I have been to see a firm that rents security equipment to police forces for stations, car parks and events. They want a wheeled patrol robot for outdoor use, 100 a year. It goes out with a new crew every week, so expect kerbs, shoves and careless loading.

**Patrol.** Walking pace, 1.3 m/s, and 8 hours on a charge. It must turn round in a passage 1.5 m wide and cross 30 mm steps. It stands out in rain and in 40 °C sun.

**Size.** For vans and doorways: at most 700 mm wide, 1.2 m long, 1.9 m high and 130 kg.

**Watching.** Cameras at least 1.4 m up, able to follow someone round and round without unwinding, from 40 degrees below level to 80 above. The operator needs an overview while zooming in on a face, also in the dark without visible light. The robot must know which way it faces while standing still.

**People.** Near people it creeps at 0.25 m/s. If it then drives into someone's legs, forwards or backwards, it must stop before anything rigid reaches them. It needs an emergency stop to ISO 13850. Staff must be able to push a dead robot away; a passer-by must not.

**Abuse.** It must survive, and stay upright under, a 150 N shove 1.3 m up. It must also survive 150 N on any antenna, 5 N m of twist on the camera head, and 900 N when one front corner drives into a post.

**What they own.** Their 48 V docks have three sprung contacts, one above the other at 16 mm pitch, the middle one 358 mm above the ground. The contacts reach 80 mm forward and meet the robot's rear, up to 40 mm off centre. Their satellite antennas are 122 mm across with a 5/8-11 thread.

**Upkeep.** A fuse must be changed on site with hand tools in ten minutes. The battery may wait for the workshop.

---

**Turning sets the layout and the motors**

The 1.5 m passage comes first. Steered front wheels would have to shunt in it. Two driven wheels with castors can turn on the spot, but castors catch on a 30 mm step. I take four fixed, driven wheels and steer by running the two sides at different speeds. At 1,042 by 610 mm over the bumpers, the robot sweeps a circle of 1.21 m.

At the 130 kg limit each tyre carries 319 N, and I allow three times that, 960 N, for shocks. On dry paving, with friction of 0.8, a tyre slides at 255 N. With a wheelbase of 472 and a track of 496 mm, 236/342 of that acts along the wheel: 176 N x 0.188 m = 33 N m. Lifting the front pair over a 30 mm edge asks 319 N x 0.102 m, also 33 N m. A 300 W motor gives 0.95 N m x 40 x 0.9 = 34 N m rated and 57 peak. Its 3,000 rpm becomes 75 rpm at the wheel, or 1.48 m/s on a 376 mm tyre. A 200 mm wheel would meet the same edge at 46 degrees from the vertical; this one meets it at 33.

The hull between the tyres is 220 mm wide, which leaves 108 mm inside for each motor. Motor, brake and encoder alone are 146 mm long, so they stand upright on right-angle gearboxes. The battery lies between them, low down.

I don't want wheel loads in a bought gearbox. Each wheel shaft runs in two 6205 bearings, 55 mm apart, in a housing outside the hull, and only plugs into the gearbox's hollow output. A shock and sideways scrub together put about 2.8 kN on the outer bearing (960 x 110.5/55 + 255 x 188/55), well inside its static rating of nearly 8 kN. There is no suspension: the pneumatic tyres and a rubber ring under the camera head do that work, and on rough ground one wheel will go light.

The hull is a welded tub of 2 mm mild steel with 30 mm square tubes. A load-bearing outer shell would save parts, but a dent would then move the wheels. The shell is therefore a separate 2 mm aluminium cover that lifts off.

**Stopping in 22 mm**

A bumper sliding on two guides tends to cock and jam when it is hit beyond them, and corners are what renters hit. Mine swings on two arms joined by a tube. The bar stands 26 mm ahead of the rigid guard. After 4 mm a cam opens a forced-break switch, which leaves 22 mm. The cam then holds the plunger at 4.1 of its 7 mm, so the switch never becomes the stop. The bar dips as it gives way, so loose polyethylene rollers cover its steel core, all but the arms' eyes and 22 mm of rubber cap at each end; on the rollers, friction against a leg can't lock it.

The switch cuts the drives and lets the spring brakes close. I estimate 20 ms for them to close and 0.45 g after that: 5 + 7 = 12 mm from 0.25 m/s.

At the bar's very end, 900 N acts 216 mm outside the arm's face. On a 24 x 2.5 mm tube that gives 194 N m / 824 mm³ = 236 MPa. S235 would yield, so the core is S355.

**A head that can be shoved**

A telescopic mast would pack smaller, but 1.9 m of van height makes it unnecessary. A fixed aluminium tube, 70 mm square with 3 mm walls, puts the cameras' axis at 1,570 mm. The shove stresses it to about 6 MPa and bends it less than half a millimetre. Tipping is the real limit.

Two pods tilt together. Each has its own zoom camera and twelve infrared lamps, so one can hold the overview while the other zooms in. A cable loop would end the panning after a turn or two, so a slip ring carries power and Ethernet.

Pan and tilt each have the same drive: a 0.16 N m stepper and a 50:1 worm, 1.5 N m rated. Bringing about 2 kg at 113 mm to 60 degrees a second in 0.2 s takes 0.13 N m, plus the drag of the seals. Tilting the same mass 20 mm out of balance takes 0.4 N m. A belt would need a brake to hold its aim; the worm's 4.6 degree lead holds by itself. Since it can't be driven backwards, the wheel sits on a tolerance ring that slips at 5 N m.

**Making a hundred a year**

Most of the robot is laser-cut and folded sheet or sawn tube, welded and powder coated. That asks for flat facets, plain bends and open corners to weld. Hubs, housings and shafts are turned, with related seats cut in one chucking where the shape allows. The pan body is the exception: its neck and barrel blend into each other, so it is investment cast in A356, with both halves from one pattern. The pods are sawn from an extrusion. The cover over the radio antennas is printed in PA12, since metal would screen them. Wheels, gearmotors, worm wheels, cameras, computer and battery are bought.

**Leads and access**

The battery has no loose leads. A funnel on its top finds a floating connector as the pack is lifted in from below. Head cables run down inside the mast. Apart from the stop button's, which is reached under the upper housing's cap, the leads of shell, mast and head are plugged through one opening in the deck, which also reaches every fuse in the 48 V and 12 V blocks and on the control board.

The order is: weld and coat the hull; fit gearmotors, axle units, bumpers and wheels; add the power plate, electronics tray and deck plate; lower the finished shell; bolt on mast and head; plug up and close the deck; lift in the battery.

**Against the brief**

- *Size:* met before the wheels move apart. 610 mm wide, 1,042 long, and about 1,680 high when the sunshade's rear rises at full downward tilt.
- *Mass:* to be weighed. I work with 100 kg; a tally of parts comes nearer 116. Both are under 130, but all that is added below must fit in the 14 kg that the tally leaves.
- *Speed:* met by calculation, at 1.48 m/s.
- *Turning:* the 1.21 m circle fits, with 145 mm to each wall. The laser scanners can't tell a wall from a leg, so it is still to be shown that their field fits in that gap, which shrinks as the wheels move apart. The torque is to be tested. At 130 kg an evenly loaded wheel needs 33 of its 34 N m rated, so a wheel that carries more than its quarter draws on the 57 N m peak.
- *Steps:* to be tested. The rear pair carries more than its share as it climbs, and will draw on the motors' 57 N m peak.
- *Kerbs and careless loading:* not shown. The 960 N per wheel is only an allowance; the load of a drop off a kerb or a van's ramp must be worked out, then tried.
- *Eight hours:* to be tested. An estimated 160 W needs 1,280 Wh. Nine tenths of a 30 Ah pack, 1,296 Wh, would leave 2 W for the sensors named below. The pack is therefore 40 Ah: nine tenths of it is 1,728 Wh, which leaves them 56 W. The 24 V converter can supply 34 W of that.
- *Rain and heat:* to be tested. Foam seals and a filtered fan are provided.
- *Cameras:* height and angles met, at 1,570 mm, endless pan, 45 down and 90 up. Night range is to be tested.
- *Heading:* two antennas 656 mm apart give it at standstill; accuracy is to be tested.
- *Stopping at legs:* missed until the sensors named here are fitted. From 0.25 m/s it takes 12 of 22 mm by estimate; to be tested. From full speed the bumper does not stop it in time. An overhanging edge above the bar can reach the guard first, and the flanks have no contact sensing in a turn. Outdoor safety laser scanners at two opposite corners must slow it in time and stop a turn toward anyone beside it. Both guards need a pressure-sensitive edge in the stop loop, with over 12 mm of give after it trips, plus what its own delay adds.
- *Emergency stop:* a latching two-channel button cuts wheels, pan and tilt; conformity is to be assessed.
- *Pushing it dead:* a key-locked handle frees all four brakes; the effort is to be tested. Without the key, a passer-by needs about 785 N to slide it straight on dry paving (0.8 x 981 N), but only about half that to swing it round by one end; both are to be tested, also on wet paving.
- *Shove:* missed for want of margin, and to be tested once the wheels have moved. 195 N m acts against an estimated 213, from 100 kg acting 217 mm inside the line about which it tips. That is too thin beside people: the wheels must stand farther apart, lengthwise and across, with ballast low in the hull if need be, until it resists 1.5 times the shove. It must stay within 700 mm of width, 1.2 m of length and 130 kg and still turn in the passage, and the bumpers must widen to cover the wheels.
- *Antenna:* with the push at the antenna's top, the stalk's threaded neck sees about 108 of the 240 MPa at which 6061-T6 yields; the nut's torque must be set to keep its preload within the rest. The sheet round it is to be tested. The stalks end in the 5/8-11 thread that their antennas need.
- *Twist:* the clutch is set at 5 N m; its slip is to be tested.
- *Corner hit:* the bar's core holds, at 236 of 355 MPa. One arm then takes 900 N x 390/170, about 2.1 kN: the arms, their pivots and the 2 mm hull sheet behind their heels must be worked out for that, with a backing plate if the sheet yields, and tested. A tall post reaches the guard after 26 mm, so the guard and the shell behind it need the same sum for 900 N.
- *Dock:* the strips match in pitch and, until the tyres sag, in height; the sag must be measured and the block set to suit. Being 120 mm long they leave 20 mm at 40 off centre. The bumper stands out 52 mm beyond them, which leaves 28 of the contacts' 80 mm. The strips lie 1 mm below their block's face, and the guard passes 7 mm above the top strip's centreline, so this needs a trial with a real dock.
- *Fuse:* eight screws open the deck; the ten minutes are to be timed. The fuses inside the bought converters and the battery can't be reached this way. The converters' own must outlast the 5 A ones ahead of them. A gearmotor is worse: mast, shell, deck plate, electronics tray and that wheel's axle unit must come off.

**Next**

The model that follows has none of this yet; all three hold up its release.

1. Locate the centre of gravity, set wheelbase, track, ballast and bumper width, and redo the turning and corner-hit sums.
2. Place the new sensors clear of the dock's contacts, with the scanners' view free of tyres and guards, and keep their draw within what the pack and the 24 V converter leave.
3. Compare fuse curves with the converters' maker.

design.py (build123d, millimetres) builds the pieces and their assembly, and ends with product, the parts list, where each made piece names the folder of its shop programs. Its other words: bodies: what moves as one, the first standing still; joins: how the copies of a body hold; joints: a tree, each at 0 in the pose drawn; stops: copies that meet at the end of a range; couples: gears, screws, belts and cables; followers: pushed along until they touch; rolls: how it runs on the floor; springs: their two ends; cables: drawn only; order: each copy with the way it comes from, and how far; show: about six seconds of the product at work; along: threaded on before the wire is fixed; bends: pressed aside as the other moves; yearly: how many are made in a year; spec: the ratings, loads, sizes and flows of such a product; drives: what moves each axis. Part 1 of 5:

FILE: design.py
"""Wheeled police patrol robot: skid-steer base, fixed mast, pan-tilt camera head. It faces -y; its left side is +x."""

from functools import cache
from math import asin, atan, atan2, copysign, cos, degrees, hypot, pi, radians, sin, tan

from build123d import *


# ---------------------------------------------------------------- sizes

# Wheels: 3.50-8 tyres on 8 x 2.5 rims
TYRE_D, TYRE_W, RIM_D, RIM_W, BEAD_D = 376, 88, 232, 76, 202
TRACK, WHEELBASE, AXLE_Z = 496, 472, TYRE_D / 2
SPOKES, TREAD_BLOCKS, RIM_DISC = 8, 36, 12
STUD_CIRCLE, HUB_PILOT = 72, 45

# Hull
SHEET = 2  # hull, shell and housing
TUB_W, TUB_FLOOR, TUB_FLAT = 220, 112, 290
KNEE_Y, KNEE_Z, RAKE, RAKE_TOP = 361, 160, 30, 318
TUB_END = KNEE_Y + (RAKE_TOP - KNEE_Z) * tan(radians(RAKE))
TUBE, TUBE_WALL, RAIL_L = 30, 2, 670  # frame tube
RAIL_X = (TUB_W + TUBE) / 2
CROSS_L, CROSS_PITCH = TUB_W - 2 * SHEET, 140
LOW_CROSS, MID_CROSS, TOP_CROSS = (175, 144), (180, 310), (300, 415)  # y and top of the cross tubes
RIVET_NUT_D = 9
FENDER_T, FENDER_W, FENDER_FOOT, FENDER_NOSE = 1.5, 146, 22, 30  # the last two: degrees above level at which they end
SILL_ZS = (296, 326)
SILL_TOP = SILL_ZS[1] + SHEET
SEAL_W, SEAL_H, SEAL_SQUEEZE = 12, 8, 2  # foam strip between shell and hull
WINDOW, WINDOWS = (180, 64, 20), [(y, 490) for y in (-220, 0, 220)]
BELLY, BELLY_HOLE = (212, 390), (192, 316)  # the battery leaves downward

# Axle unit, measured outward from the axle plate's face
AXLE_PLATE, AXLE_PLATE_T, SPIGOT = 130, 6, 50
AXLE_X = TUB_W / 2 + AXLE_PLATE_T
AXLE_TIE = (293, AXLE_Z + AXLE_PLATE / 2)  # y and top
GEARBOX_FACE, GEARBOX_PITCH, MOTOR_AXIS, WHEEL_RATIO = -AXLE_PLATE_T - SHEET, 62, -78, 40
MOTOR_FOOT, MOTOR_TOP, BRAKE_TOP, ENCODER_TOP = 58, 153, 182, 204  # above the axle
LEVER_Y, LEVER_Z, LEVER_L, RELEASE_L, RELEASE_STROKE = -35, 174, 26, 36, 8  # the brakes' hand release
HANDLE_TOP, LOCK_D, LOCK_L = 34, 12, 16  # its handle and lock
FLANGE_D, FLANGE_T, FLANGE_CIRCLE, BARREL_D, BARREL_L = 112, 10, 94, 68, 97
B6205, B6804, B625 = (25, 52, 15, 33.6), (20, 32, 7, 23.8), (5, 16, 5, 8.5)  # bore, outside, width, inner ring
INNER_SEAT, OUTER_SEAT, CLIP_SEAT, SEAL_SEAT = 14, 69, 84, 89.5
SHAFT_START, SHAFT_END, PLUG_D = -44, 138, 20
GEAR_KEY, HUB_KEY = (6, 6, 32, -24, 3.5), (8, 7, 36, 112, 4)  # DIN 6885: width, height, length, middle, depth in the shaft
HUB_START, HUB_FACE, HUB_END, HUB_D, HUB_NOSE = 87, 132, 140, 100, 40
CAP_D, CAP_L = 44, 26
WHEEL_MID = TRACK / 2 - AXLE_X

# Shell
SHELL_W, SHELL_L, NOSE_Z, SHOULDER_Z, DECK_Z = 520, 916, 526, 508, 576
DECK_W, DECK_FRONT, DECK_REAR, CHIN_Z, SKIRT_Z, NOSE_R = 430, -345, 395, 322, 291, 20
ARCH_R, ARCH_Z = 232, 205
LAMP_X, LAMP_Z, SONAR_X, SONAR_Z = 190, 442, 222, 345
MARKER_Y, MARKER_Z, MARKER_PITCH = -380, 465, 36
SPEAKER_Z, GRILLE_D, GRILLE_CIRCLE = 436, 72, 62
BEACON_Y, BEACON_D, BEACON_FOOT, BEACON_H, BEACON_CIRCLE = -300, 84, 20, 95, 60
STALK_X, STALK_YS, STALK_D, STALK_H, STALK_FOOT = 194, (-290, 366), 22, 228, 6
STALK_NECK, STALK_TAIL, STAY_Z, STAY_T = 18, 15.9, 500, 3
ANTENNA_D, ANTENNA_H, ANTENNA_THREAD = 122, 52, 15.875  # 5/8-11 UNC survey thread
CHARGE_Z, CHARGE_BLOCK, CHARGE_RIM, CHARGE_BACKING = 358, (130, 58, 12), 6, (112, 46, 3)
STRIP, STRIP_PITCH, STRIP_SEAT, STRIP_PLAY = (120, 12, 3), 16, 8, 1
STUD_XS, STUD_L, STUD_SEAL, COLLAR_D, COLLAR_L = (-48, 24), 35, (9, 1.2), 11, 1.8  # M5 terminal studs, each with an O-ring and a collar
WASHER, SPRING_WASHER, STUD_NUT = (10, 5.3, 1), (9.2, 5.1, 1.2), (8, 4.7)  # M5: ISO 7089, DIN 127, ISO 4032
LUG_RING, LUG_BARREL, LUG_SPAN = (9.5, 5.3, 1), 5.6, (7.5, 13.7)  # ring terminal M5 for 4 to 6 mm2
SERVICE_COVER, SERVICE_Y, SERVICE_RIM = (224, 190), -160, 16  # in the deck, over the fuses and the sockets
SERVICE_SCREWS = [(i * (SERVICE_COVER[0] - SERVICE_RIM) / 2, j * (SERVICE_COVER[1] - SERVICE_RIM) / 2) for i in (-1, 0, 1) for j in (-1, 0, 1) if i or j]

# Guards
GUARD_W, GUARD_H, GUARD_R, GUARD_D, GUARD_OUT = 540, 102, 32, 20, 27
UPRIGHT_X, UPRIGHT_D, POST_D, POST_PITCH, BACKING_T = 116, 18, 16, 40, 4

# Bumpers; u runs up the raked end from the pivot, n out of it
BAR_D, BAR_L, BAR_Y, BAR_Z, BAR_CAP = 32, 610, -505, 165, 22
CORE_D, CORE_WALL, CORE_L, CORE_HOLE, EYE_D, BAR_PIN = 24, 2.5, 598, 24.2, 31, (4, 30)  # the bar's steel core
ROLLER_WALL, ROLLER_PLAY = 3.6, 1
ARM_X, ARM_T, ARM_W, LUG_T = 85, 8, 20, 6
PIVOT_UP, PIVOT_N, TIE_DROP, TIE_D, TIE_WALL = 108, 25, 22, 16, 2
TIE_U, TIE_N = -TIE_DROP * cos(radians(RAKE)), PIVOT_N + TIE_DROP * sin(radians(RAKE))
BUFFER_U, BUFFER_H = -58, PIVOT_N - ARM_W / 2  # the arms meet the buffers as they lie along the raked end
BUMPER_SWING, HEEL_R = RAKE + 4, 5  # they squeeze them by 4 mm until their steel heels meet the hull
PIVOT_D, PIVOT_HOLE, PIVOT_SHOULDER, PIVOT_THREAD, ARM_FLOAT = 10, 10.2, 40, 13, 1
SPRING_R, SPRING_WIRE, SPRING_TURNS, SPRING_PITCH, SPRING_PRELOAD = 7.5, 2.8, 6, 3.1, 30
SPRING_FOOT, SPRING_KNEE, SPRING_LEAN, SPRING_LEG = 8, 6, 45, 20
SWITCH_U, SWITCH_SEAT, SWITCH_NOSE, SWITCH_BALL, SWITCH_TRAVEL = -10, 8, 13, 7, 7
CAM_RAMP, CAM_DWELL = 30, 18.5  # the slope of its ramp, and the radius of its dwell about the pivot
NOSE_SCREWS = [(-76, 13), (-76, 54), (0, 13)]  # x and u; they shut the fixing points for an accessory behind the front end
DROP_US, CONTROLS_X = (52, 30), 40  # the rear drop sensor looks out under the skirt, and isolator and brake release stand below it

# Upper housing and its cap: half width, front, rear and height of foot and top
GASKET_T, SQUEEZED = 1, 0.8  # flat gaskets, free and fitted
FOAM_T, FOAM_SQUEEZED = 3, 2  # foam gaskets on the deck
HOUSING_FOOT, HOUSING_TOP = (170, -62, 392, 578.5), (141, -2, 342, 690)
CAP_FOOT, CAP_TOP = (131, 12, 341, 694), (118, 33, 323, 732)
HOUSING_SCREWS = [(x, y) for x in (-153, 153) for y in (-20, 165, 350)] + [(x, y) for x in (-55, 55) for y in (-48, 378)]
CAP_SCREWS = [(x, y) for x in (-102, 102) for y in (88, 258)]
STOP_Z = 632
HATCH, HATCH_Y, COAMING_H = (232, 300), 171, 8

# Inside: plates, battery, and where the bought units stand
DECK_PLATE_T, DECK_PLATE_Y = 10, (-10, 330)
RAIL_TOP = DECK_Z - SHEET - DECK_PLATE_T
RAIL_NUTS, BUFFER_Y = (10, 160, 310), -310
SHELL_SCREWS = [(x, y) for x in (-97, 97) for y in (45, 130, 215, 300)]
FAN_Y, FAN, FAN_PITCH, FAN_H, DECK_GROMMET_X = 240, 80, 71.5, 25, 60
BATTERY, STRAP_W, STRAP_PITCH = (180, 260, 160), 25, 292
PAD, PAD_SQUEEZED, PAD_PITCH = (STRAP_W, 30, 6), 4, 216
BATTERY_Z = TUB_FLOOR + FENDER_T
PLATE_W, POWER_L, POWER_T, TRAY_L, MOUNT_H = 208, 390, 3, 640, 20
POWER_Z, TRAY_Z = MID_CROSS[1] + POWER_T, TOP_CROSS[1] + MOUNT_H + SHEET
GROMMETS, GROMMET_D = [(x, y) for x in (-83, 83) for y in (-52, 5)], 25
DRAWER, DRAWER_Y, DRAWER_FLOAT = (40, 44, 4), -20, 2  # the nose of the connector that the pack rises onto
SHROUD_FLOOR, SHROUD_TOP, SHROUD_WALL = 6, 20, 5  # on the pack
DRAWER_PINS = [(8, 10, -11), (8, -10, -11), (6, 10, 11), (4, -10, 11)]  # diameter and place: plus, minus, charge, data
BOARD, BOARD_AT, BOARD_PITCH, BOARD_T, STANDOFF = (140, 100), (-14, -174), (130, 90), 1.6, 8
# name: size, pitch of its screws, sockets on its top
UNITS = {
    "Battery connector": ((64, 76, 14), (52, 64), [(x, y) for _, x, y in DRAWER_PINS]),
    "Motor driver": ((150, 84, 34), (130, 64), [(s * x, -28) for s in (1, -1) for x in (42, 60, 24)] + [(-56, 28), (-36, 28), (40, 28)]),
    "Converter": ((60, 66, 30), (44, 50), [(18, -20), (18, 0), (-16, 0)]),
    "Contactor": ((56, 56, 56), (42, 42), [(0, -16), (0, 14), (-18, 0)]),
    "Fuse holder": ((30, 70, 26), (0, 54), [(0, -22), (0, 22)]),
    "Return bar": ((22, 40, 14), (0, 26), [(0, -12), (0, 0), (0, 12)]),
    "Precharge resistor": ((22, 40, 14), (0, 26), [(0, -12), (0, 12)]),
    "Computer": ((180, 140, 54), (160, 120), [(x, -60) for x in (-12, -36, 12, 60, -60)]),
    "Router": ((130, 76, 34), (110, 56), [(x, -31) for x in range(-56, 57, 16)]),
    "Satellite receiver": ((80, 60, 26), (64, 44), [(x, 23) for x in (9, 27, -9, -27)]),
    "Amplifier": ((70, 60, 26), (54, 44), [(x, 23) for x in (26, -26, 0, 13, -13)]),
    "Fuse block": ((96, 28, 22), (80, 0), [(x, 0) for x in (-38, -19, 0, 19, 38)]),
    "Charge socket": ((30, 28, 22), (16, 0), [(0, -7), (0, 7)]),
}
SOCKET_D, SOCKET_H = 11, 8
CONTROL_PLUGS = {**{f"sensor {k + 1}": (-53 + 13 * k, -44) for k in range(4)}, **{f"sensor {k + 5}": (-53 + 13 * k, 44) for k in range(3)},
                 **{name: (10 * k - 1, -44) for k, name in enumerate(("headlamp 1", "headlamp 2", "marker 1", "marker 2", "beacon", "fan"))},
                 "computer": (-15, 44), "head": (0, 44), "stop button": (19, 43), "brake release": (37, 43), "contactor": (53, 44),
                 "supply": (-62, 28), "front driver": (-63, -9), "thermistor": (-63, -28), "rear driver": (63, 29), "rear bumper": (63, 14), "front bumper": (63, 1), "pack": (63, -24)}

# Mast
MAST, MAST_WALL, MAST_Y, MAST_TOP = 70, 3, 97, 1385
MAST_FOOT, MAST_FOOT_T, MAST_PITCH, MAST_END_PITCH = 150, 10, 120, 40
MAST_Z = DECK_Z - SHEET + MAST_FOOT_T
PLUG_ZS = (761, 826)
COVER_Z, COVER_L, COVER_FLAT, COVER_W, COVER_H, COVER_PITCH = 1108, 176, 112, 46, 28, (58, 116)
COVER_RIB, COVER_RIB_PITCH = (22, 4, 1), 18  # length, width, height
RADIO_X, RADIO = 13, (10, 90, 1)
MAST_BORE, MAST_CABLES = 30, [(5, 1, 0), (5, 7, 0), (4, -9, 3)]  # diameter and place of the head's cables
PLATE, PLATE_PITCH, MAST_PLATE_T, DAMPER_PLATE_T = 140, 116, 5, 4
DAMPER_D, DAMPER_H, DAMPER_CIRCLE = 124, 28, 98
DAMPER_Z = MAST_TOP + MAST_PLATE_T + DAMPER_PLATE_T

# Camera head
PAN_POSE, TILT_POSE, TILT_Z = 7.2, 3.6, 1570
HEAD_Z, HEAD_FLANGE_T, NECK_D, NECK_WALL, WALL_H = DAMPER_Z + DAMPER_H, 10, 136, 3, 57
LID_PLUG, LID_LIP, LID_SCREW_Z, TOWER_D, TOWER_H, UPPER_SEAT = 11, 1.5, 6.5, 44, 32, 17  # above the lid's underside
LID_Z = HEAD_Z + HEAD_FLANGE_T + WALL_H - LID_PLUG
SPINDLE_FLANGE, SPINDLE_PITCH, BORE_D, FLAT_DEPTH, FLAT_W = (66, 33, 38), 38, 13, 0.8, 8
SLIP_RING_D, SLIP_RING_FLANGE, SLIP_RING_CIRCLE, RING_PLUG_D, RING_PLUG_L = 22, (44, 2.5), 35, 9, 9
RING_FLOAT, RING_SHOULDER, RING_THREAD = 0.75, (4, 3), 4  # the capsule's side play on its shoulder screws, and their sizes
RING_STAY_TURN, RING_STAY_R, RING_STAY_W, RING_STAY_SCREWS = 165, 28, 16, [(37, 0), (46, 0)]
HEAD_BOARD_R, HEAD_BOARD_EDGE, HEAD_BOARD_SCREWS = 61, -12.5, [(-51, -19), (51, -19), (0, -55)]
HEAD_PILLAR, HEAD_HOLE_D, HEAD_LANES = 40, 68, [(-25, -9), (-28.5, -5)]  # the board's leads go down by the lanes
HEAD_PLUGS = {"mast": (-20, -48), "slip ring": (-35, -31), "pan motor": (38, -31), "pan home": (-35, -18)}
BARREL_R, BARREL_X, CAST_WALL = 52, 70, 4
SKIRT_FOOT, NECK_TOP = LID_Z + LID_PLUG + LID_LIP + 1 - TILT_Z, -48
FLOOR_Z, FLOOR_T = LID_Z + SPINDLE_FLANGE[2] - TILT_Z, 5
BOSS_X, TIE_BOLT, TILT_FLOAT = 30.5, (40, 17), 0.4  # the right tilt bearing floats in its seat
TILT_RANGE, OVERRUN = (-45, 90), 3  # the controller's, up from level, and the way on to the hard stops
CROWN_X, CROWN_FOOT, STOP_PIN, STOP_PIN_HOLE, STOP_PIN_X = 23.5, -5.5, (6, 14), 5.98, -25.5  # the lugs on the bearing boss, and the pin that is pressed into the shaft
NECK_IN, NECK_END, NECK_BLEND, VENT_Z, VENT_TURN = 20, 10, 8, -43, 11  # the neck's taper, its blend into the barrel, and the breather on it
POD_X, POD_R, POD_L, POD_WALL, POD_PAD, POD_CHEEK, POD_LAND = 113, 41, 136, 4, 26, 24, 41.5
PORT_R, BEZEL_L, BEZEL_FACE, BACK_T, LENS_D, LED_R, LED_PORT, LEDS = 36.5, 14, 6.5, 4, 38, 28, 8, 12
WINDOW_D, WINDOW_T, COLLIMATOR_L, LAMP_SCREW_CIRCLE = 43, 2, 6, 58
CAMERA_SCREWS, LAMP_BOARD_D, LAMP_PADS = [(y, 40) for y in (-12, 12)], 65, (0, 22)
SHADE_T, SHADE_Z, SHADE_FRONT, SHADE_REAR, SHADE_SKIRT, BRIDGE, SHADE_PITCH = 1.5, 55, -86, 98, -28, (-52, -6), 80
BRIDGE_SCREW = (0, -44)  # it shuts a fixing point for an accessory

# Worm drive, shared by pan and tilt: the wheel turns about z at the origin, the worm along x
MODULE, TEETH, WORM_D, FACE, BACKLASH = 0.8, 50, 10, 8, 0.04
CENTRES, LEAD = (MODULE * TEETH + WORM_D) / 2, pi * MODULE
MOUNT_Z, MOTOR_X, THRUST_X, BRACKET_BASE, BRACKET_WALL = 22.5, 23.3, -22, 4, 3
BRACKET_Y, BRACKET_SCREWS, SENSOR_SCREWS, KEEPER_Z = (14.5, 47), [(-8, 41), (8, 41)], [(-6.5, 25), (6.5, 25)], 11
WHEEL_HUB, FLAG_Z, WORM_SET, WORM_THREAD = 28, 13.2, 8.6, (15.8, 34.3)
CLUTCH_D, CLUTCH_BORE, HUB_FOOT, HUB_CLIP = 25, 27, -7, (23.9, 1.3, 1.2)  # DIN 471, 25 x 1.2: groove, its width, thickness
VANE_R, VANE_T, VANE_GAP, VANE_END = 18, 1.6, (102, 186), 4  # the gap's start and span in degrees, and the radius of its ends
WHEEL_RELIEF = (22, 12, 17.8)  # in the motor's wall: length, width, and its edge from the worm's axis
NEMA, NEMA_PITCH, NEMA_PILOT, NEMA_L = 42.3, 31, 22, 20  # NEMA 17 face

X, Y, Z = Vector(1, 0, 0), Vector(0, 1, 0), Vector(0, 0, 1)
ON_BASE, FLIP = (Align.CENTER, Align.CENTER, Align.MIN), Rot(180, 0, 0)
CLEAR = {2: 2.4, 3: 3.4, 4: 4.5, 5: 5.5, 6: 6.6, 8: 9, 10: 11}
CLINCH = {4: (5.4, 7.9, 2), 5: (6.4, 8.7, 2)}  # hole, body, height

# ---------------------------------------------------------------- features


def at(origin, z, x=None):
    """The place at origin whose z axis points along z."""
    return Location(Plane(origin, x_dir=x, z_dir=z))


def grid(dx, dy, x=0, y=0):
    return sorted({(x + i * dx / 2, y + j * dy / 2) for i in (-1, 1) for j in (-1, 1)})


def ring(d, count, start=0):
    return [(d / 2 * cos(radians(start + 360 * k / count)), d / 2 * sin(radians(start + 360 * k / count))) for k in range(count)]


def outline(points, plane=Plane.XY):
    """A sketch through corners (x, y) or (x, y, radius)."""
    with BuildSketch(plane) as sketch:
        Polygon(*[p[:2] for p in points], align=None)
        for x, y, r in (p for p in points if len(p) == 3):
            fillet(sketch.vertices().sort_by_distance((x, y, 0))[0], r)
    return sketch.sketch


def panel(w, h, r, x=0, y=0, plane=Plane.XY):
    """A rectangle with round corners."""
    with BuildSketch(plane) as sketch:
        with Locations((x, y)):
            RectangleRounded(w, h, r)
    return sketch.sketch


def bent_section(points, t, plane, r=None):
    """The section of a bent strip, from the corners of its middle line."""
    with BuildSketch(plane) as sketch:
        with BuildLine():
            FilletPolyline(*points, radius=(r or t) + t / 2)
        trace(line_width=t)
    return sketch.sketch


def turn(profile, mode=Mode.ADD):
    """Revolves corners (radius, z) about z."""
    revolve(outline(profile, Plane.XZ), Axis.Z, mode=mode)


def boss(d, z0, z1, spots=((0, 0),), on=Location(), mode=Mode.ADD):
    """Round bosses from z0 to z1 of the place on."""
    with Locations(*[on * Pos(x, y, z0) for x, y in spots]):
        Cylinder(d / 2, z1 - z0, align=ON_BASE, mode=mode)


def holes(d, z0, z1, spots=((0, 0),), on=Location()):
    boss(d, z0, z1, spots, on, Mode.SUBTRACT)


def outer_groove(d, z0, z1):
    turn([(d / 2, z0), (d, z0), (d, z1), (d / 2, z1)], Mode.SUBTRACT)


def block(xs, ys, zs, mode=Mode.ADD):
    with Locations((xs[0], ys[0], zs[0])):
        Box(xs[1] - xs[0], ys[1] - ys[0], zs[1] - zs[0], align=Align.MIN, mode=mode)


def countersunk(d, top, depth, spots, on=Location()):
    """Holes for ISO 10642 screws, down from the face at top."""
    with Locations(*[on * Pos(x, y, top) for x, y in spots]):
        CounterSinkHole(CLEAR[d] / 2, 1.12 * d, depth, counter_sink_angle=90)


def folded(skin, own, core, t=SHEET, blends=()):
    """The sheet piece that covers the facets own of a convex skin round the point core.
    It is bent from the first facet outward; every other shared edge is an open corner to weld. blends: the outside radius of wide bends, by their two facets."""
    corners = {name: [Vector(p) for p in points] for name, points in skin.items()}
    outward = {}
    for name, (a, b, c, *_) in corners.items():
        normal = (b - a).cross(c - b).normalized()
        outward[name] = normal if normal.dot(a - Vector(core)) > 0 else -normal
    shared = {(f, g): edge for f in own for g in skin if f != g and len(edge := [p for p in corners[f] if p in corners[g]]) == 2}
    bends = [(next(f for f in own if (f, g) in shared), g) for g in own[1:]]
    faces = {f: Face(Wire.make_polygon(corners[f])) for f in own}
    radii = {pair: blends[bend] if bend in blends else 2 * t for bend in bends for pair in (bend, bend[::-1])}
    for (f, g), (a, b) in shared.items():
        half = tan(radians(outward[f].get_angle(outward[g])) / 2)
        back = radii[f, g] * half if (f, g) in radii else t * half + 0.03
        inward = outward[f].cross(b - a).normalized()
        inward *= 1 if inward.dot(faces[f].center() - a) > 0 else -1
        faces[f] = faces[f].split(Plane(a + inward * back, z_dir=inward), Keep.TOP)
    with BuildPart() as sheet:
        for f in own:
            extrude(faces[f], t, dir=-outward[f])
        for f, g in bends:
            along, angle, r = outward[f].cross(outward[g]).normalized(), outward[f].get_angle(outward[g]), radii[f, g]
            centre = shared[f, g][0] - (outward[f] + outward[g]).normalized() * r / cos(radians(angle / 2))
            axis = Axis(centre, along)
            spans = [sorted((Vector(v) - centre).dot(along) for v in faces[k].vertices() if (Vector(v) - centre).cross(along).length < r + 0.001) for k in (f, g)]
            if (f, g) in blends:  # its ends run along the facets beside it
                inside = Face.revolve(Edge.make_line(*[centre + along * end + outward[f] * (r - t) for end in (min(map(min, spans)), max(map(max, spans)))]), angle, axis)
                for h in (h for h in skin if (f, h) in shared and (g, h) in shared):
                    inside = inside.split(Plane(corners[h][0] - outward[h] * (t + 0.1), z_dir=outward[h]), Keep.BOTTOM)
                thicken(inside, t, normal_override=outward[f] + outward[g])
            else:
                a, b = centre + along * max(s[0] for s in spans), centre + along * min(s[-1] for s in spans)
                revolve(Face(Wire.make_polygon([a + outward[f] * t, b + outward[f] * t, b + outward[f] * r, a + outward[f] * r])), axis, angle)
    return sheet.part


def frustum(foot, top):
    """The facets of a housing with a flat top and four leaning sides."""
    (a, b, c, d), (e, f, g, h) = ([(-w, front, z), (w, front, z), (w, rear, z), (-w, rear, z)] for w, front, rear, z in (foot, top))
    return {"top": [e, f, g, h], "front": [a, b, f, e], "left": [b, c, g, f], "rear": [c, d, h, g], "right": [d, a, e, h]}


def shell_skin():
    w, d, end = SHELL_W / 2, DECK_W / 2, SHELL_L / 2
    nose_x = w - (w - d) * (NOSE_Z - SHOULDER_Z) / (DECK_Z - SHOULDER_Z)
    edge = [(w, -end, CHIN_Z), (w, -end, SHOULDER_Z), (nose_x, -end, NOSE_Z), (d, DECK_FRONT, DECK_Z), (d, DECK_REAR, DECK_Z), (w, end, SHOULDER_Z), (w, end, SKIRT_Z)]
    flip = lambda points: [(-x, y, z) for x, y, z in points]
    across = lambda points: points + flip(points)[::-1]
    flank = [edge[0], edge[1], edge[5], edge[6], (w, -WHEELBASE / 2, SKIRT_Z)]
    return {"deck": across(edge[3:5]), "bonnet": across(edge[2:4]), "front": across(edge[0:3]), "tail": across(edge[4:6]), "rear": across(edge[5:7]),
            "left": flank, "left shoulder": edge[1:6], "right": flip(flank), "right shoulder": flip(edge[1:6])}


# ---------------------------------------------------------------- places

ENDS = [Rot(0, 0, 0), Rot(0, 0, 180)]  # front, rear
CORNERS = {"front left": (1, -1), "front right": (-1, -1), "rear left": (1, 1), "rear right": (-1, 1)}
AXLES = [at((sx * AXLE_X, sy * WHEELBASE / 2, AXLE_Z), X * sx, Y * sx) for sx, sy in CORNERS.values()]  # z outward, y up
RAKE_UP, RAKE_OUT = Vector(0, -sin(radians(RAKE)), cos(radians(RAKE))), Vector(0, -cos(radians(RAKE)), -sin(radians(RAKE)))
RAKED = at(Vector(0, -KNEE_Y, KNEE_Z) + RAKE_UP * PIVOT_UP, RAKE_OUT, X)  # x across, y = u, z = n
RAKES = [end * RAKED for end in ENDS]
PANELS = [end * at((0, -SHELL_L / 2, 0), -Y, X) for end in ENDS]  # x across, y up, z outward
FLANKS = [at((s * SHELL_W / 2, 0, 0), X * s, Y * s) for s in (1, -1)]
DECK = Pos(0, 0, DECK_Z)
STOP_LEAN = (HOUSING_FOOT[2] - HOUSING_TOP[2]) / (HOUSING_TOP[3] - HOUSING_FOOT[3])
STOP = at((0, HOUSING_FOOT[2] - STOP_LEAN * (STOP_Z - HOUSING_FOOT[3]), STOP_Z), (0, 1, STOP_LEAN), X)
MAST_FACE = at((0, MAST_Y - MAST / 2, 0), -Y, X)
BASE = Pos(0, MAST_Y, 0)
PAN = BASE * Rot(0, 0, PAN_POSE)
TILT = PAN * Pos(0, 0, TILT_Z)
HALVES, AIM = [TILT * end for end in ENDS], TILT * Rot(TILT_POSE, 0, 0)
PODS = [AIM * at((s * POD_X, 0, 0), -Y, X * -s) for s in (1, -1)]  # z forward, x toward the middle
DRIVES = [BASE * Pos(0, 0, LID_Z - MOUNT_Z), TILT * at((BOSS_X - MOUNT_Z, 0, 0), X, -Y)]  # pan, tilt
WORM_WHEELS = [drive * Rot(0, 0, pose) for drive, pose in zip(DRIVES, (PAN_POSE, TILT_POSE))]
STEPPER = at((MOTOR_X, CENTRES, 0), -X, Y)
ACROSS = at((0, 0, 0), X, Y)  # x = y, y = z, z = x
CROSSES = [Pos(0, s * y, top - TUBE / 2) * side for (y, top), side in ((LOW_CROSS, FLIP), (MID_CROSS, Location()), (TOP_CROSS, Location())) for s in (-1, 1)]
AXLE_SCREWS, BELLY_SCREWS, STRAP_SCREWS = ring(FLANGE_CIRCLE, 6), grid(CROSS_PITCH, 2 * LOW_CROSS[0]), grid(CROSS_PITCH, STRAP_PITCH)
POWER, TRAY = Pos(0, 0, POWER_Z), Pos(0, 0, TRAY_Z)
POWER_UNITS = {"Battery connector": [Pos(0, DRAWER_Y, 0)], "Motor driver": [end * Pos(0, -122, 0) for end in ENDS], "Converter": [Pos(-70, y, 0) for y in (-38, 38)], "Contactor": [Pos(68, 42, 0)],
               "Return bar": [Pos(-10, 54, 0)], "Precharge resistor": [Pos(22, 54, 0)]}
TRAY_UNITS = {"Computer": [Pos(0, 195, 0)], "Router": [Pos(0, -52, 0)], "Satellite receiver": [Pos(50, -258, 0)], "Amplifier": [Pos(-50, -258, 0)],
              "Fuse block": [Pos(-50, -107, 0), Pos(50, -107, 0) * Rot(0, 0, 180)], "Fuse holder": [Pos(81, -189, 0)], "Charge socket": [Pos(81, -137, 0)]}  # the blocks: 12 V, 48 V
SERVICE = DECK * Pos(0, SERVICE_Y)
POSTS = grid(2 * UPRIGHT_X, POST_PITCH, y=LAMP_Z)
STUD_SPOTS = [(x if k else -x, k * STRIP_PITCH) for k in (-1, 0, 1) for x in STUD_XS]  # the middle strip lies the other way round, which staggers the studs
RING_SCREWS, RING_STAY = ring(SLIP_RING_CIRCLE, 3, 60), Rot(0, 0, RING_STAY_TURN)
LID_TAPS = HEAD_BOARD_SCREWS + [tuple((RING_STAY * Pos(x, y)).position)[:2] for x, y in RING_STAY_SCREWS]
PORTS, LAMP_PORTS, LAMP_SCREWS = ring(2 * PORT_R, 3), ring(2 * LED_R, LEDS, 15), ring(LAMP_SCREW_CIRCLE, 3, 60)
NECK_LEAN = NECK_IN / (NECK_END - NECK_TOP)
VENT = Rot(0, 0, VENT_TURN) * at((0, NECK_LEAN * (VENT_Z - NECK_TOP) - NECK_D / 2, VENT_Z), (0, -1, NECK_LEAN), X)


def unit_screws(units):
    """Where the screws of these bought units pass through their plate."""
    return [tuple((place * Pos(x, y)).position)[:2] for name, places in units.items() for place in places for x, y in grid(*UNITS[name][1])]


# ---------------------------------------------------------------- hull


def make_tub_floor():
    """Floor and both raked ends, between the sides; their lips meet the shell's seal."""
    half = [(TUB_FLAT, TUB_FLOOR), (KNEE_Y, KNEE_Z), (TUB_END, RAKE_TOP), (TUB_END, SILL_TOP)]
    line, w = [(-y, z) for y, z in half[::-1]] + half, CROSS_L / 2
    skin = {k: [(-w, *a), (w, *a), (w, *b), (-w, *b)] for k, (a, b) in enumerate(zip(line, line[1:]))}
    with BuildPart() as floor:
        add(folded(skin, [3, 2, 4, 1, 5, 0, 6], (0, 0, RAKE_TOP)))
        extrude(panel(*BELLY_HOLE, 6, plane=Plane.XY.offset(TUB_FLOOR)), SHEET, mode=Mode.SUBTRACT)
        holes(RIVET_NUT_D + 0.3, TUB_FLOOR, TUB_FLOOR + SHEET, BELLY_SCREWS)
        for rake, drop_u in zip(RAKES, DROP_US):
            holes(12.3, -SHEET, 0, [(0, SWITCH_U)], rake)  # bumper switch
            holes(16.3, -SHEET, 0, [(0, drop_u)], rake)  # drop sensor
            holes(CLINCH[5][0], -SHEET, 0, grid(2 * ARM_X, 0, y=BUFFER_U), rake)  # buffers
        holes(CLINCH[4][0], -SHEET, 0, NOSE_SCREWS, RAKES[0])
        holes(22.3, -SHEET, 0, grid(2 * CONTROLS_X, 0, y=BUFFER_U), RAKES[1])  # isolator and brake release
    return floor.part


def make_tub_side():
    half = [(TUB_FLAT, TUB_FLOOR), (KNEE_Y, KNEE_Z), (TUB_END, RAKE_TOP), (TUB_END, SILL_TOP), (TUB_END - SEAL_W, SILL_TOP, 3), (RAIL_L / 2, RAIL_TOP, 4)]
    with BuildPart() as side:
        extrude(outline(half + [(-y, *rest) for y, *rest in half[::-1]]), SHEET)
        for y in (-WHEELBASE / 2, WHEELBASE / 2):
            axle = Pos(y, AXLE_Z)
            holes(SPIGOT + 2, 0, SHEET, on=axle)
            holes(CLEAR[6], 0, SHEET, grid(GEARBOX_PITCH, GEARBOX_PITCH), axle)
            holes(CLEAR[8], 0, SHEET, AXLE_SCREWS, axle)  # room for the screws' tips
        for y, z in WINDOWS:
            extrude(panel(*WINDOW, y, z), SHEET, mode=Mode.SUBTRACT)
    return side.part


def frame_tube(length, nuts=()):
    """Square tube along x, with holes for rivet nuts in its top."""
    with BuildPart() as tube:
        extrude(panel(TUBE, TUBE, 3, plane=Plane.YZ), length / 2, both=True)
        extrude(panel(TUBE - 2 * TUBE_WALL, TUBE - 2 * TUBE_WALL, 1, plane=Plane.YZ), length / 2, both=True, mode=Mode.SUBTRACT)
        if nuts:
            holes(RIVET_NUT_D, 0, TUBE, [(x, 0) for x in nuts])
    return tube.part


def make_rail():
    return frame_tube(RAIL_L, (*RAIL_NUTS, BUFFER_Y))


def make_cross_tube():
    return frame_tube(CROSS_L, (-CROSS_PITCH / 2, CROSS_PITCH / 2))


def make_axle_tie():
    """Joins the tops of opposite axle plates, and so takes the wheels' bending off the sides."""
    return frame_tube(CROSS_L)


def make_axle_plate():
    """Its bore centres the gearbox from inside and the axle housing from outside."""
    with BuildPart() as plate:
        extrude(panel(AXLE_PLATE, AXLE_PLATE, 8), -AXLE_PLATE_T)
        turn([(0, 0), (SPIGOT / 2 + 0.3, 0), (SPIGOT / 2, -0.3), (SPIGOT / 2, -AXLE_PLATE_T), (0, -AXLE_PLATE_T)], Mode.SUBTRACT)
        holes(6, -AXLE_PLATE_T, 0, AXLE_SCREWS)
        countersunk(6, 0, AXLE_PLATE_T, grid(GEARBOX_PITCH, GEARBOX_PITCH))
    return plate.part


def fender(front_end):
    with BuildPart() as arch:
        with BuildSketch(Plane.YZ):
            with BuildLine():
                CenterArc((0, 0), ARCH_R + FENDER_T / 2, FENDER_FOOT, 180 - FENDER_FOOT - front_end)
            trace(line_width=FENDER_T)
        extrude(amount=FENDER_W / 2, both=True)
    return arch.part


def fender_reach(z):
    """From the axle to a fender's outside, at the height z."""
    return ((ARCH_R + FENDER_T) ** 2 - (z - ARCH_Z) ** 2) ** 0.5 + 0.03


def make_front_fender():
    return fender(FENDER_NOSE)


def make_rear_fender():
    return fender(FENDER_FOOT)


def make_middle_sill():
    """Closes the floor between the fenders."""
    with BuildPart() as sill:
        extrude(panel(FENDER_W, 2 * (WHEELBASE / 2 - fender_reach(SILL_ZS[0])), 1), FENDER_T)
    return sill.part


def make_nose_sill():
    """Closes the floor between a fender and the end of the shell, and bears the seal there."""
    near, far = WHEELBASE / 2 + fender_reach(SILL_ZS[1]), SHELL_L / 2 - 2 * SHEET
    with BuildPart() as sill:
        block((-FENDER_W / 2, FENDER_W / 2), (-far, -near), (0, SHEET))
    return sill.part


def pivot_plate(hole):
    """In the plane of u and n."""
    r = ARM_W / 2
    with BuildPart() as plate:
        extrude(outline([(-r, 0), (3 * r, 0), (r, PIVOT_N + r, 8), (-r, PIVOT_N + r, 8)]), LUG_T / 2, both=True)
        holes(hole, -LUG_T, LUG_T, [(0, PIVOT_N)])
    return plate.part


def make_bumper_lug():
    """Tapped for the pivot screw."""
    return pivot_plate(8)


def make_bumper_cheek():
    """Carries the pivot screw's shoulder, outboard of the arm."""
    return pivot_plate(PIVOT_HOLE)


def make_belly_plate():
    """Closes the floor from below, and comes off with the battery on it."""
    with BuildPart() as plate:
        extrude(panel(*BELLY, 8), -SHEET)
        holes(CLEAR[6], -SHEET, 0, BELLY_SCREWS + STRAP_SCREWS)
        holes(6, -SHEET, 0, grid(0, STRAP_PITCH))  # drains
    return plate.part


def make_battery_tray():
    x, z = BATTERY[0] / 2 + 2 + FENDER_T / 2, FENDER_T / 2
    with BuildPart() as tray:
        extrude(bent_section([(-x, 30), (-x, z), (x, z), (x, 30)], FENDER_T, Plane.XZ), BATTERY[1] / 2, both=True)
    return tray.part


def make_battery_strap():
    y, top, foot = BATTERY[1] / 2 + 3, FENDER_T + BATTERY[2] + PAD_SQUEEZED + SHEET / 2, SHEET / 2
    toe = STRAP_PITCH / 2 + 10
    with BuildPart() as strap:
        extrude(bent_section([(-toe, foot), (-y, foot), (-y, top), (y, top), (y, foot), (toe, foot)], SHEET, Plane.YZ), STRAP_W / 2, both=True)
        holes(CLEAR[6], 0, SHEET, grid(0, STRAP_PITCH))
    return strap.part


def drawer_section(over=0, y=0, z=0):
    """The outline of the battery connector's nose, so much larger all round."""
    w, d, r = DRAWER
    return panel(w + 2 * over, d + 2 * over, r + over, y=y, plane=Plane.XY.offset(z))


def make_power_plate():
    """Carries the drivers and the switchgear, and leads their heat into the frame."""
    with BuildPart() as plate:
        extrude(panel(PLATE_W, POWER_L, 6), -POWER_T)
        extrude(drawer_section(DRAWER_FLOAT, DRAWER_Y), -POWER_T, mode=Mode.SUBTRACT)
        holes(CLEAR[6], -POWER_T, 0, grid(CROSS_PITCH, 2 * MID_CROSS[0]))
        holes(CLEAR[4], -POWER_T, 0, unit_screws(POWER_UNITS))
    return plate.part


def make_electronics_tray():
    x, z = (PLATE_W - SHEET) / 2, -SHEET / 2
    with BuildPart() as tray:
        extrude(bent_section([(-x, 14), (-x, z), (x, z), (x, 14)], SHEET, Plane.XZ), TRAY_L / 2, both=True)
        holes(CLEAR[6], -SHEET, 0, grid(CROSS_PITCH, 2 * TOP_CROSS[0]))
        holes(CLEAR[4], -SHEET, 0, unit_screws(TRAY_UNITS))
        holes(CLEAR[3], -SHEET, 0, grid(*BOARD_PITCH, *BOARD_AT))
        holes(GROMMET_D, -SHEET, 0, GROMMETS)
    return tray.part


def make_deck_plate():
    """Bridges the rails; the mast, the shell and the fan are screwed to it."""
    front, rear = DECK_PLATE_Y
    with BuildPart() as plate:
        extrude(panel(TUB_W + 2 * TUBE, rear - front, 10, y=(front + rear) / 2), -DECK_PLATE_T)
        holes(56, -DECK_PLATE_T, 0, [(0, MAST_Y)])
        holes(FAN - 4, -DECK_PLATE_T, 0, [(0, FAN_Y)])
        holes(GROMMET_D, -DECK_PLATE_T, 0, [(DECK_GROMMET_X, FAN_Y)])  # leads of the fan and the stop button
        holes(8, -DECK_PLATE_T, 0, grid(MAST_PITCH, MAST_PITCH, y=MAST_Y))
        holes(6, -DECK_PLATE_T, 0, SHELL_SCREWS)
        holes(4, -DECK_PLATE_T, 0, grid(FAN_PITCH, FAN_PITCH, y=FAN_Y))
        countersunk(6, 0, DECK_PLATE_T, [(x, y) for x in (-RAIL_X, RAIL_X) for y in RAIL_NUTS])
    return plate.part


# ---------------------------------------------------------------- axle unit

SEAT_R, SHAFT_R = B6205[1] / 2 + 0.01, B6205[0] / 2  # the seat is H7: the outer rings slide in, and only the inner rings are tight
HOUSING_OUTSIDE = [(SPIGOT / 2 - 0.52, -3), (SPIGOT / 2 - 0.02, -2.5), (SPIGOT / 2 - 0.02, 0), (FLANGE_D / 2 - 1, 0), (FLANGE_D / 2, 1), (FLANGE_D / 2, FLANGE_T - 1),
                   (FLANGE_D / 2 - 1, FLANGE_T), (BARREL_D / 2 + 3, FLANGE_T), (BARREL_D / 2, FLANGE_T + 3), (BARREL_D / 2, BARREL_L - 1), (BARREL_D / 2 - 1, BARREL_L)]
HOUSING_BORE = [(SEAT_R + 0.5, BARREL_L), (SEAT_R, BARREL_L - 1), (SEAT_R, INNER_SEAT), (22, INNER_SEAT), (22, -3)]
CLIP_GROOVE = (55, CLIP_SEAT, CLIP_SEAT + 2.15)  # DIN 472, 52 x 2
SHAFT_OUTSIDE = [(PLUG_D / 2 - 1, SHAFT_START), (PLUG_D / 2 - 0.01, SHAFT_START + 1), (PLUG_D / 2 - 0.01, 4), (PLUG_D / 2 + 2, 6), (15.5, 6), (15.5, INNER_SEAT), (SHAFT_R + 0.005, INNER_SEAT),
                 (SHAFT_R + 0.005, CLIP_SEAT), (SHAFT_R - 0.015, CLIP_SEAT + 1), (SHAFT_R - 0.015, SHAFT_END - 1), (SHAFT_R - 1, SHAFT_END)]
HUB_OUTSIDE = [(HUB_NOSE / 2 - 1, HUB_START), (HUB_NOSE / 2, HUB_START + 2), (HUB_NOSE / 2, BARREL_L + 3), (25, BARREL_L + 8), (25, HUB_FACE - 16), (HUB_D / 2 - 1, HUB_FACE - 16), (HUB_D / 2, HUB_FACE - 15),
               (HUB_D / 2, HUB_FACE - 1), (HUB_D / 2 - 1, HUB_FACE), (HUB_PILOT / 2 - 0.05, HUB_FACE), (HUB_PILOT / 2 - 0.05, HUB_END - 1), (HUB_PILOT / 2 - 1, HUB_END)]
HUB_BORE = [(SHAFT_R + 0.5, HUB_END), (SHAFT_R, HUB_END - 0.5), (SHAFT_R, HUB_START + 0.5), (SHAFT_R + 0.5, HUB_START)]
CAP_OUTSIDE = [(CAP_D / 2 - 0.5, 0), (CAP_D / 2, 0.5), (CAP_D / 2, CAP_L - 10), (CAP_D / 2 - 2, CAP_L - 4), (CAP_D / 2 - 7, CAP_L)]
CAP_BORE = [(7.5, CAP_L), (7.5, CAP_L - 9), (CLEAR[8] / 2, CAP_L - 9), (CLEAR[8] / 2, 0)]
SPACER, THRUST_RING = (32, 25.2, OUTER_SEAT - INNER_SEAT - B6205[2]), (33, 25.2, HUB_START - CLIP_SEAT)  # outside, bore, length


def sleeve(d, bore, length, edge=0.3):
    """Outside and bore of a plain ring with broken edges."""
    return [(d / 2 - edge, 0), (d / 2, edge), (d / 2, length - edge), (d / 2 - edge, length)], [(bore / 2, length), (bore / 2, 0)]


def turned(outside, bore):
    with BuildPart() as piece:
        turn(outside + bore)
    return piece.part


def key_slot(key, shaft_r):
    """The outline of a parallel key on the floor of its seat, on the shaft's +y side."""
    w, _, length, middle, depth = key
    with BuildSketch(Plane((0, shaft_r - depth, middle), x_dir=Z, z_dir=Y)) as slot:
        SlotOverall(length, w)
    return slot.sketch


def make_axle_housing():
    with BuildPart() as housing:
        turn(HOUSING_OUTSIDE + HOUSING_BORE)
        holes(*CLIP_GROOVE)
        holes(CLEAR[6], 0, FLANGE_T, AXLE_SCREWS)
    return housing.part


def make_wheel_shaft():
    with BuildPart() as shaft:
        turn(SHAFT_OUTSIDE + [(0, SHAFT_END), (0, SHAFT_START)])
        holes(8, SHAFT_END - 18, SHAFT_END)
        holes(6.8, SHAFT_END - 23, SHAFT_END)
        extrude(key_slot(GEAR_KEY, PLUG_D / 2), 10, mode=Mode.SUBTRACT)
        extrude(key_slot(HUB_KEY, SHAFT_R), 10, mode=Mode.SUBTRACT)
    return shaft.part


def make_bearing_spacer():
    return turned(*sleeve(*SPACER))


def make_thrust_ring():
    return turned(*sleeve(*THRUST_RING))


def make_hub():
    with BuildPart() as hub:
        turn(HUB_OUTSIDE + HUB_BORE)
        block((-HUB_KEY[0] / 2, HUB_KEY[0] / 2), (0, SHAFT_R + 3.3), (HUB_START, HUB_END), Mode.SUBTRACT)
        holes(10, HUB_FACE - 16, HUB_FACE, ring(STUD_CIRCLE, 4, 45))
    return hub.part


def make_hub_cap():
    """Also the end plate that clamps the hub and the inner rings."""
    return turned(CAP_OUTSIDE, CAP_BORE)


# ---------------------------------------------------------------- shell

SHELL_CORE = (0, 0, LAMP_Z)


def make_hood():
    """Front panel, bonnet, deck, tail and rear panel from one blank."""
    front, rear = PANELS
    with BuildPart() as hood:
        add(folded(shell_skin(), ["deck", "bonnet", "tail", "front", "rear"], SHELL_CORE, blends={("bonnet", "front"): NOSE_R}))
        for face in PANELS:
            holes(CLEAR[8], -SHEET, 0, POSTS, face)
            holes(20.3, -SHEET, 0, [(0, LAMP_Z)], face)  # camera
            holes(16.3, -SHEET, 0, grid(2 * SONAR_X, 0, y=SONAR_Z), face)
        holes(16.3, -SHEET, 0, [(0, SONAR_Z)], front)
        holes(60.5, -SHEET, 0, grid(2 * LAMP_X, 0, y=LAMP_Z), front)
        holes(60.5, -SHEET, 0, [(-LAMP_X, LAMP_Z)], rear)  # air filter
        holes(COLLAR_D + 0.5, -SHEET, 0, STUD_SPOTS, rear * Pos(0, CHARGE_Z))  # for the charge block's collars
        extrude(panel(MAST_FOOT + 10, 275, 10, y=154, plane=Plane(DECK)), -SHEET, mode=Mode.SUBTRACT)  # mast foot and fan
        extrude(panel(*[size - 2 * SERVICE_RIM for size in SERVICE_COVER], 10, plane=Plane(SERVICE)), -SHEET, mode=Mode.SUBTRACT)
        holes(CLINCH[4][0], -SHEET, 0, SERVICE_SCREWS, SERVICE)
        holes(CLEAR[6], -SHEET, 0, SHELL_SCREWS, DECK)
        holes(CLEAR[5], -SHEET, 0, HOUSING_SCREWS, DECK)
        holes(STALK_NECK + 0.5, -SHEET, 0, [(STALK_X, y) for y in STALK_YS], DECK)
        holes(16.3, -SHEET, 0, [(0, BEACON_Y)], DECK)
        holes(CLEAR[4], -SHEET, 0, ring(BEACON_CIRCLE, 3, 90), DECK * Pos(0, BEACON_Y))
    return hood.part


def service_plate(t):
    with BuildPart() as plate:
        extrude(panel(*SERVICE_COVER, 8), t)
        holes(CLEAR[4], 0, t, SERVICE_SCREWS)
    return plate.part


def make_service_cover():
    return service_plate(SHEET)


def make_service_gasket():
    with BuildPart() as gasket:
        add(service_plate(FOAM_T))
        extrude(panel(*[size - 2 * SERVICE_RIM for size in SERVICE_COVER], 10), FOAM_T, mode=Mode.SUBTRACT)
    return gasket.part


def make_left_flank():
    with BuildPart() as flank:
        add(folded(shell_skin(), ["left", "left shoulder"], SHELL_CORE))
        nose = Vector(shell_skin()["left shoulder"][1])
        fillet(flank.edges().sort_by(lambda e: (e.center() - nose).length)[0], NOSE_R + 2)  # follows the hood's blend
        holes(2 * ARCH_R, -SHEET, 0, grid(WHEELBASE, 0, y=ARCH_Z), FLANKS[0])
        holes(50, -SHEET, 0, [(0, SPEAKER_Z)], FLANKS[0])
        holes(CLEAR[3], -SHEET, 0, ring(GRILLE_CIRCLE, 4, 45), FLANKS[0] * Pos(0, SPEAKER_Z))
        holes(CLEAR[3], -SHEET, 0, grid(MARKER_PITCH, 0, MARKER_Y, MARKER_Z), FLANKS[0])
        holes(10, -SHEET, 0, [(MARKER_Y, MARKER_Z)], FLANKS[0])
    return flank.part


def make_right_flank():
    return mirror(make_left_flank(), Plane.YZ)


def make_upper_housing():
    skin, top = frustum(HOUSING_FOOT, HOUSING_TOP), Plane.XY.offset(HOUSING_TOP[3])
    with BuildPart() as housing:
        add(folded(skin, list(skin), (0, MAST_Y, DECK_Z)))
        with BuildSketch(top):  # hatch under the cap, with ears for its pillars
            with Locations((0, HATCH_Y)):
                RectangleRounded(*HATCH, 12)
            with Locations(*[(x * 1.1, y) for x, y in CAP_SCREWS]):
                SlotOverall(44, 24, mode=Mode.SUBTRACT)
        extrude(amount=-SHEET, mode=Mode.SUBTRACT)
        holes(CLINCH[5][0], -SHEET, 0, CAP_SCREWS, top.location)
        holes(22.3, -SHEET, 0, on=STOP)
    return housing.part

def make_hatch_coaming():
    """Half of the rim that keeps rain out of the hatch."""
    x, y = (HATCH[0] + SHEET) / 2, (HATCH[1] + SHEET) / 2
    with BuildPart() as coaming:
        extrude(bent_section([(-x, 0), (-x, y), (x, y), (x, 0)], SHEET, Plane.XY), COAMING_H, dir=Z)
    return coaming.part


def housing_frame(t):
    """A flat frame that fits inside the upper housing's foot."""
    rise, above = HOUSING_TOP[3] - HOUSING_FOOT[3], DECK_Z + FOAM_SQUEEZED + SHEET - HOUSING_FOOT[3]
    leans = [abs(a - b) / rise for a, b in zip(HOUSING_FOOT[:3], HOUSING_TOP)]
    side, nose, tail = (above * lean + SHEET / cos(atan(lean)) + 0.03 for lean in leans)
    w, front, rear = HOUSING_FOOT[0] - side, HOUSING_FOOT[1] + nose, HOUSING_FOOT[2] - tail
    with BuildPart() as frame:
        extrude(panel(2 * w, rear - front, 3, y=(front + rear) / 2), t)
        extrude(panel(2 * w - 56, rear - front - 44, 10, y=(front + rear) / 2), t, mode=Mode.SUBTRACT)
        holes(CLINCH[5][0], 0, t, HOUSING_SCREWS)
    return frame.part


def make_housing_foot():
    return housing_frame(SHEET)


def make_housing_gasket():
    return housing_frame(FOAM_T)


def make_housing_cap():
    """Stands on four pillars; the cooling air leaves by the gap under its rim."""
    skin, top = frustum(CAP_FOOT, CAP_TOP), Plane.XY.offset(CAP_TOP[3])
    with BuildPart() as cap:
        add(folded(skin, list(skin), (0, MAST_Y, DECK_Z)))
        extrude(panel(MAST + 1.5, MAST + 1.5, 3, y=MAST_Y, plane=top), -SHEET, mode=Mode.SUBTRACT)
        holes(CLEAR[5], -SHEET, 0, CAP_SCREWS, top.location)
    return cap.part


def make_mast_gasket():
    """Bonded under the cap; its edge is stretched round the mast."""
    with BuildPart() as gasket:
        extrude(panel(MAST + 20, MAST + 20, 6), -SHEET)
        extrude(panel(MAST - 2, MAST - 2, 2.5), -SHEET, mode=Mode.SUBTRACT)
    return gasket.part


def make_speaker_grille():
    with BuildPart() as grille:
        boss(GRILLE_D, 0, SHEET)
        holes(CLEAR[3], 0, SHEET, ring(GRILLE_CIRCLE, 4, 45))
        holes(3.5, 0, SHEET, [(0, 0)] + [spot for k in (1, 2, 3) for spot in ring(14 * k, 6 * k)])
    return grille.part


def charge_rim(t):
    w, h, _ = CHARGE_BLOCK
    with BuildPart() as rim:
        extrude(panel(w, h, CHARGE_RIM + 2), t)
        extrude(panel(w - 2 * CHARGE_RIM, h - 2 * CHARGE_RIM, 2), t, mode=Mode.SUBTRACT)
    return rim.part


def make_charge_block():
    """A thermoset. It seats on the hood inside its gasket, its collars line the hood's holes, and its grooves drain at both ends."""
    w, h, t = CHARGE_BLOCK
    groove = (STRIP[1] + STRIP_PLAY) / 2
    with BuildPart() as insulator:
        extrude(panel(w, h, CHARGE_RIM + 2), t)
        add(charge_rim(FOAM_SQUEEZED), mode=Mode.SUBTRACT)
        for k in (-1, 0, 1):
            block((-w, w), (k * STRIP_PITCH - groove, k * STRIP_PITCH + groove), (STRIP_SEAT, t), Mode.SUBTRACT)
        boss(COLLAR_D, -COLLAR_L, 0, STUD_SPOTS)
        holes(CLEAR[5], -COLLAR_L, t, STUD_SPOTS)
        holes(STUD_SEAL[0], STRIP_SEAT - STUD_SEAL[1], t, STUD_SPOTS)
    return insulator.part


def make_charge_gasket():
    return charge_rim(FOAM_T)


def make_charge_backing():
    """Keeps the studs' nuts off the hood."""
    w, h, t = CHARGE_BACKING
    with BuildPart() as backing:
        extrude(panel(w, h, 4), t)
        holes(CLEAR[5], 0, t, STUD_SPOTS)
    return backing.part


def make_charge_strip():
    """Its two brass studs are screwed in flush and silver-soldered, then all is plated."""
    with BuildPart() as strip:
        extrude(panel(*STRIP[:2], 3), STRIP[2])
        holes(5, 0, STRIP[2], [(x, 0) for x in STUD_XS])
    return strip.part


STALK_END = STAY_Z - 4 - DECK_Z - STALK_FOOT
STALK_OUTSIDE = [(7, STALK_END), (STALK_TAIL / 2, STALK_END + 1), (STALK_TAIL / 2, -22), (STALK_NECK / 2, -21), (STALK_NECK / 2, 0),
                 (STALK_D / 2, 0), (STALK_D / 2, STALK_H), (ANTENNA_THREAD / 2, STALK_H), (ANTENNA_THREAD / 2, STALK_H + 16.5), (ANTENNA_THREAD / 2 - 1.5, STALK_H + 18)]
STALK_BORE, STALK_RELIEF = [(4, STALK_H + 18), (4, STALK_END + 0.87), (4.5, STALK_END)], (12.8, STALK_H, STALK_H + 4)
STALK_FOOT_OUTSIDE, STALK_FOOT_BORE = [(20, 0), (20, 3), (14, STALK_FOOT)], [(STALK_NECK / 2 + 0.25, STALK_FOOT), (STALK_NECK / 2 + 0.25, 0)]


def make_stalk():
    """M18 x 1.5 through the deck, 5/8-11 UNC for the antenna; its tail stands in the stay."""
    with BuildPart() as stalk:
        turn(STALK_OUTSIDE + STALK_BORE)
        outer_groove(*STALK_RELIEF)
    return stalk.part


def make_stalk_foot():
    return turned(STALK_FOOT_OUTSIDE, STALK_FOOT_BORE)


def make_stalk_stay():
    """Welded to the flank with the stalk as its jig; it takes a knock on the antenna off the deck."""
    reach = SHELL_W / 2 - SHEET - STALK_X
    with BuildPart() as stay:
        extrude(outline([(-18, -16, 10), (reach, -50), (reach, 50), (-18, 16, 10)]), STAY_T)
        holes(STALK_TAIL + 0.3, 0, STAY_T)
    return stay.part


# ---------------------------------------------------------------- guards and bumpers

GUARD_WALL, UPRIGHT_L = 2, GUARD_H - 12


def make_guard_bow():
    """Half of the loop; two are butt welded."""
    with BuildPart() as bow:
        with BuildLine() as path:
            FilletPolyline((0, -GUARD_H / 2), (GUARD_W / 2, -GUARD_H / 2), (GUARD_W / 2, GUARD_H / 2), (0, GUARD_H / 2), radius=GUARD_R)
        with BuildSketch(Plane((0, -GUARD_H / 2, 0), z_dir=X)):
            Circle(GUARD_D / 2)
            Circle(GUARD_D / 2 - GUARD_WALL, mode=Mode.SUBTRACT)
        sweep(path=path.line)
    return bow.part


def make_guard_upright():
    """Along x, coped at both ends."""
    with BuildPart() as upright:
        boss(UPRIGHT_D, -UPRIGHT_L / 2, UPRIGHT_L / 2, on=ACROSS)
        holes(UPRIGHT_D - 2 * GUARD_WALL, -UPRIGHT_L / 2, UPRIGHT_L / 2, on=ACROSS)
        holes(GUARD_D, -GUARD_D, GUARD_D, grid(GUARD_H, 0))
    return upright.part


POST_L = GUARD_OUT - 5


def make_guard_post():
    """Along x from the panel, tapped M8 and coped for the upright."""
    with BuildPart() as post:
        boss(POST_D, 0, POST_L, on=ACROSS)
        holes(8, 0, POST_L, on=ACROSS)
        holes(UPRIGHT_D, -POST_D, POST_D, [(GUARD_OUT, 0)])
    return post.part


def make_guard_backing():
    with BuildPart() as backing:
        extrude(panel(2 * UPRIGHT_X + 32, POST_PITCH + 32, 6), -BACKING_T)
        holes(CLEAR[8], -BACKING_T, 0, grid(2 * UPRIGHT_X, POST_PITCH))
        holes(40, -BACKING_T, 0)
    return backing.part


def on_rake(y, z):
    """u and n of a point of the front bumper."""
    return tuple((RAKED.inverse() * Pos(0, y, z)).position)[1:]


BAR_AT = on_rake(BAR_Y, BAR_Z)
BAR_PIN_AT = at((*BAR_AT, 0), (cos(radians(RAKE)), -sin(radians(RAKE)), 0), Z)  # in the arm's frame; z is upright


def make_bumper_arm():
    """In the plane of u and n. Its tail is the front stop; at the end of the swing its leg squeezes the buffer, and its heel meets the hull."""
    (_, y, z), w = (RAKED * Pos(0, 0, PIVOT_N)).position, ARM_W / 2
    heel_z, squeeze = BAR_Z - w + HEEL_R, radians(BUMPER_SWING - RAKE)
    heel = (PIVOT_N - HEEL_R - (z - heel_z) * sin(squeeze)) / cos(squeeze)
    tail = [(*on_rake(y + w, z), 10), (10, 0), (16, 0), (*on_rake(y - w, z + 13), 10)]
    leg = [(*on_rake(y - w, BAR_Z + w), 12), on_rake(BAR_Y, BAR_Z + w), on_rake(BAR_Y, BAR_Z - w), on_rake(y + heel, BAR_Z - w), on_rake(y + heel, heel_z + HEEL_R), (*on_rake(y + w, heel_z + HEEL_R), 3)]
    with BuildPart() as arm:
        extrude(outline(tail + leg), ARM_T / 2, both=True)
        boss(2 * HEEL_R, -ARM_T / 2, ARM_T / 2, [on_rake(y + heel, heel_z)])
        boss(EYE_D, -ARM_T / 2, ARM_T / 2, [BAR_AT])
        holes(CORE_HOLE, -ARM_T, ARM_T, [BAR_AT])
        holes(BAR_PIN[0], -EYE_D / 2, EYE_D / 2, on=BAR_PIN_AT)
        holes(PIVOT_HOLE, -ARM_T, ARM_T, [(0, PIVOT_N)])
    return arm.part


def round_tube(d, wall, length):
    with BuildPart() as tube:
        boss(d, -length / 2, length / 2)
        holes(d - 2 * wall, -length / 2, length / 2)
    return tube.part


ROLLER_SPAN = (ARM_X + ARM_T / 2 + ROLLER_PLAY, BAR_L / 2 - BAR_CAP - ROLLER_PLAY)
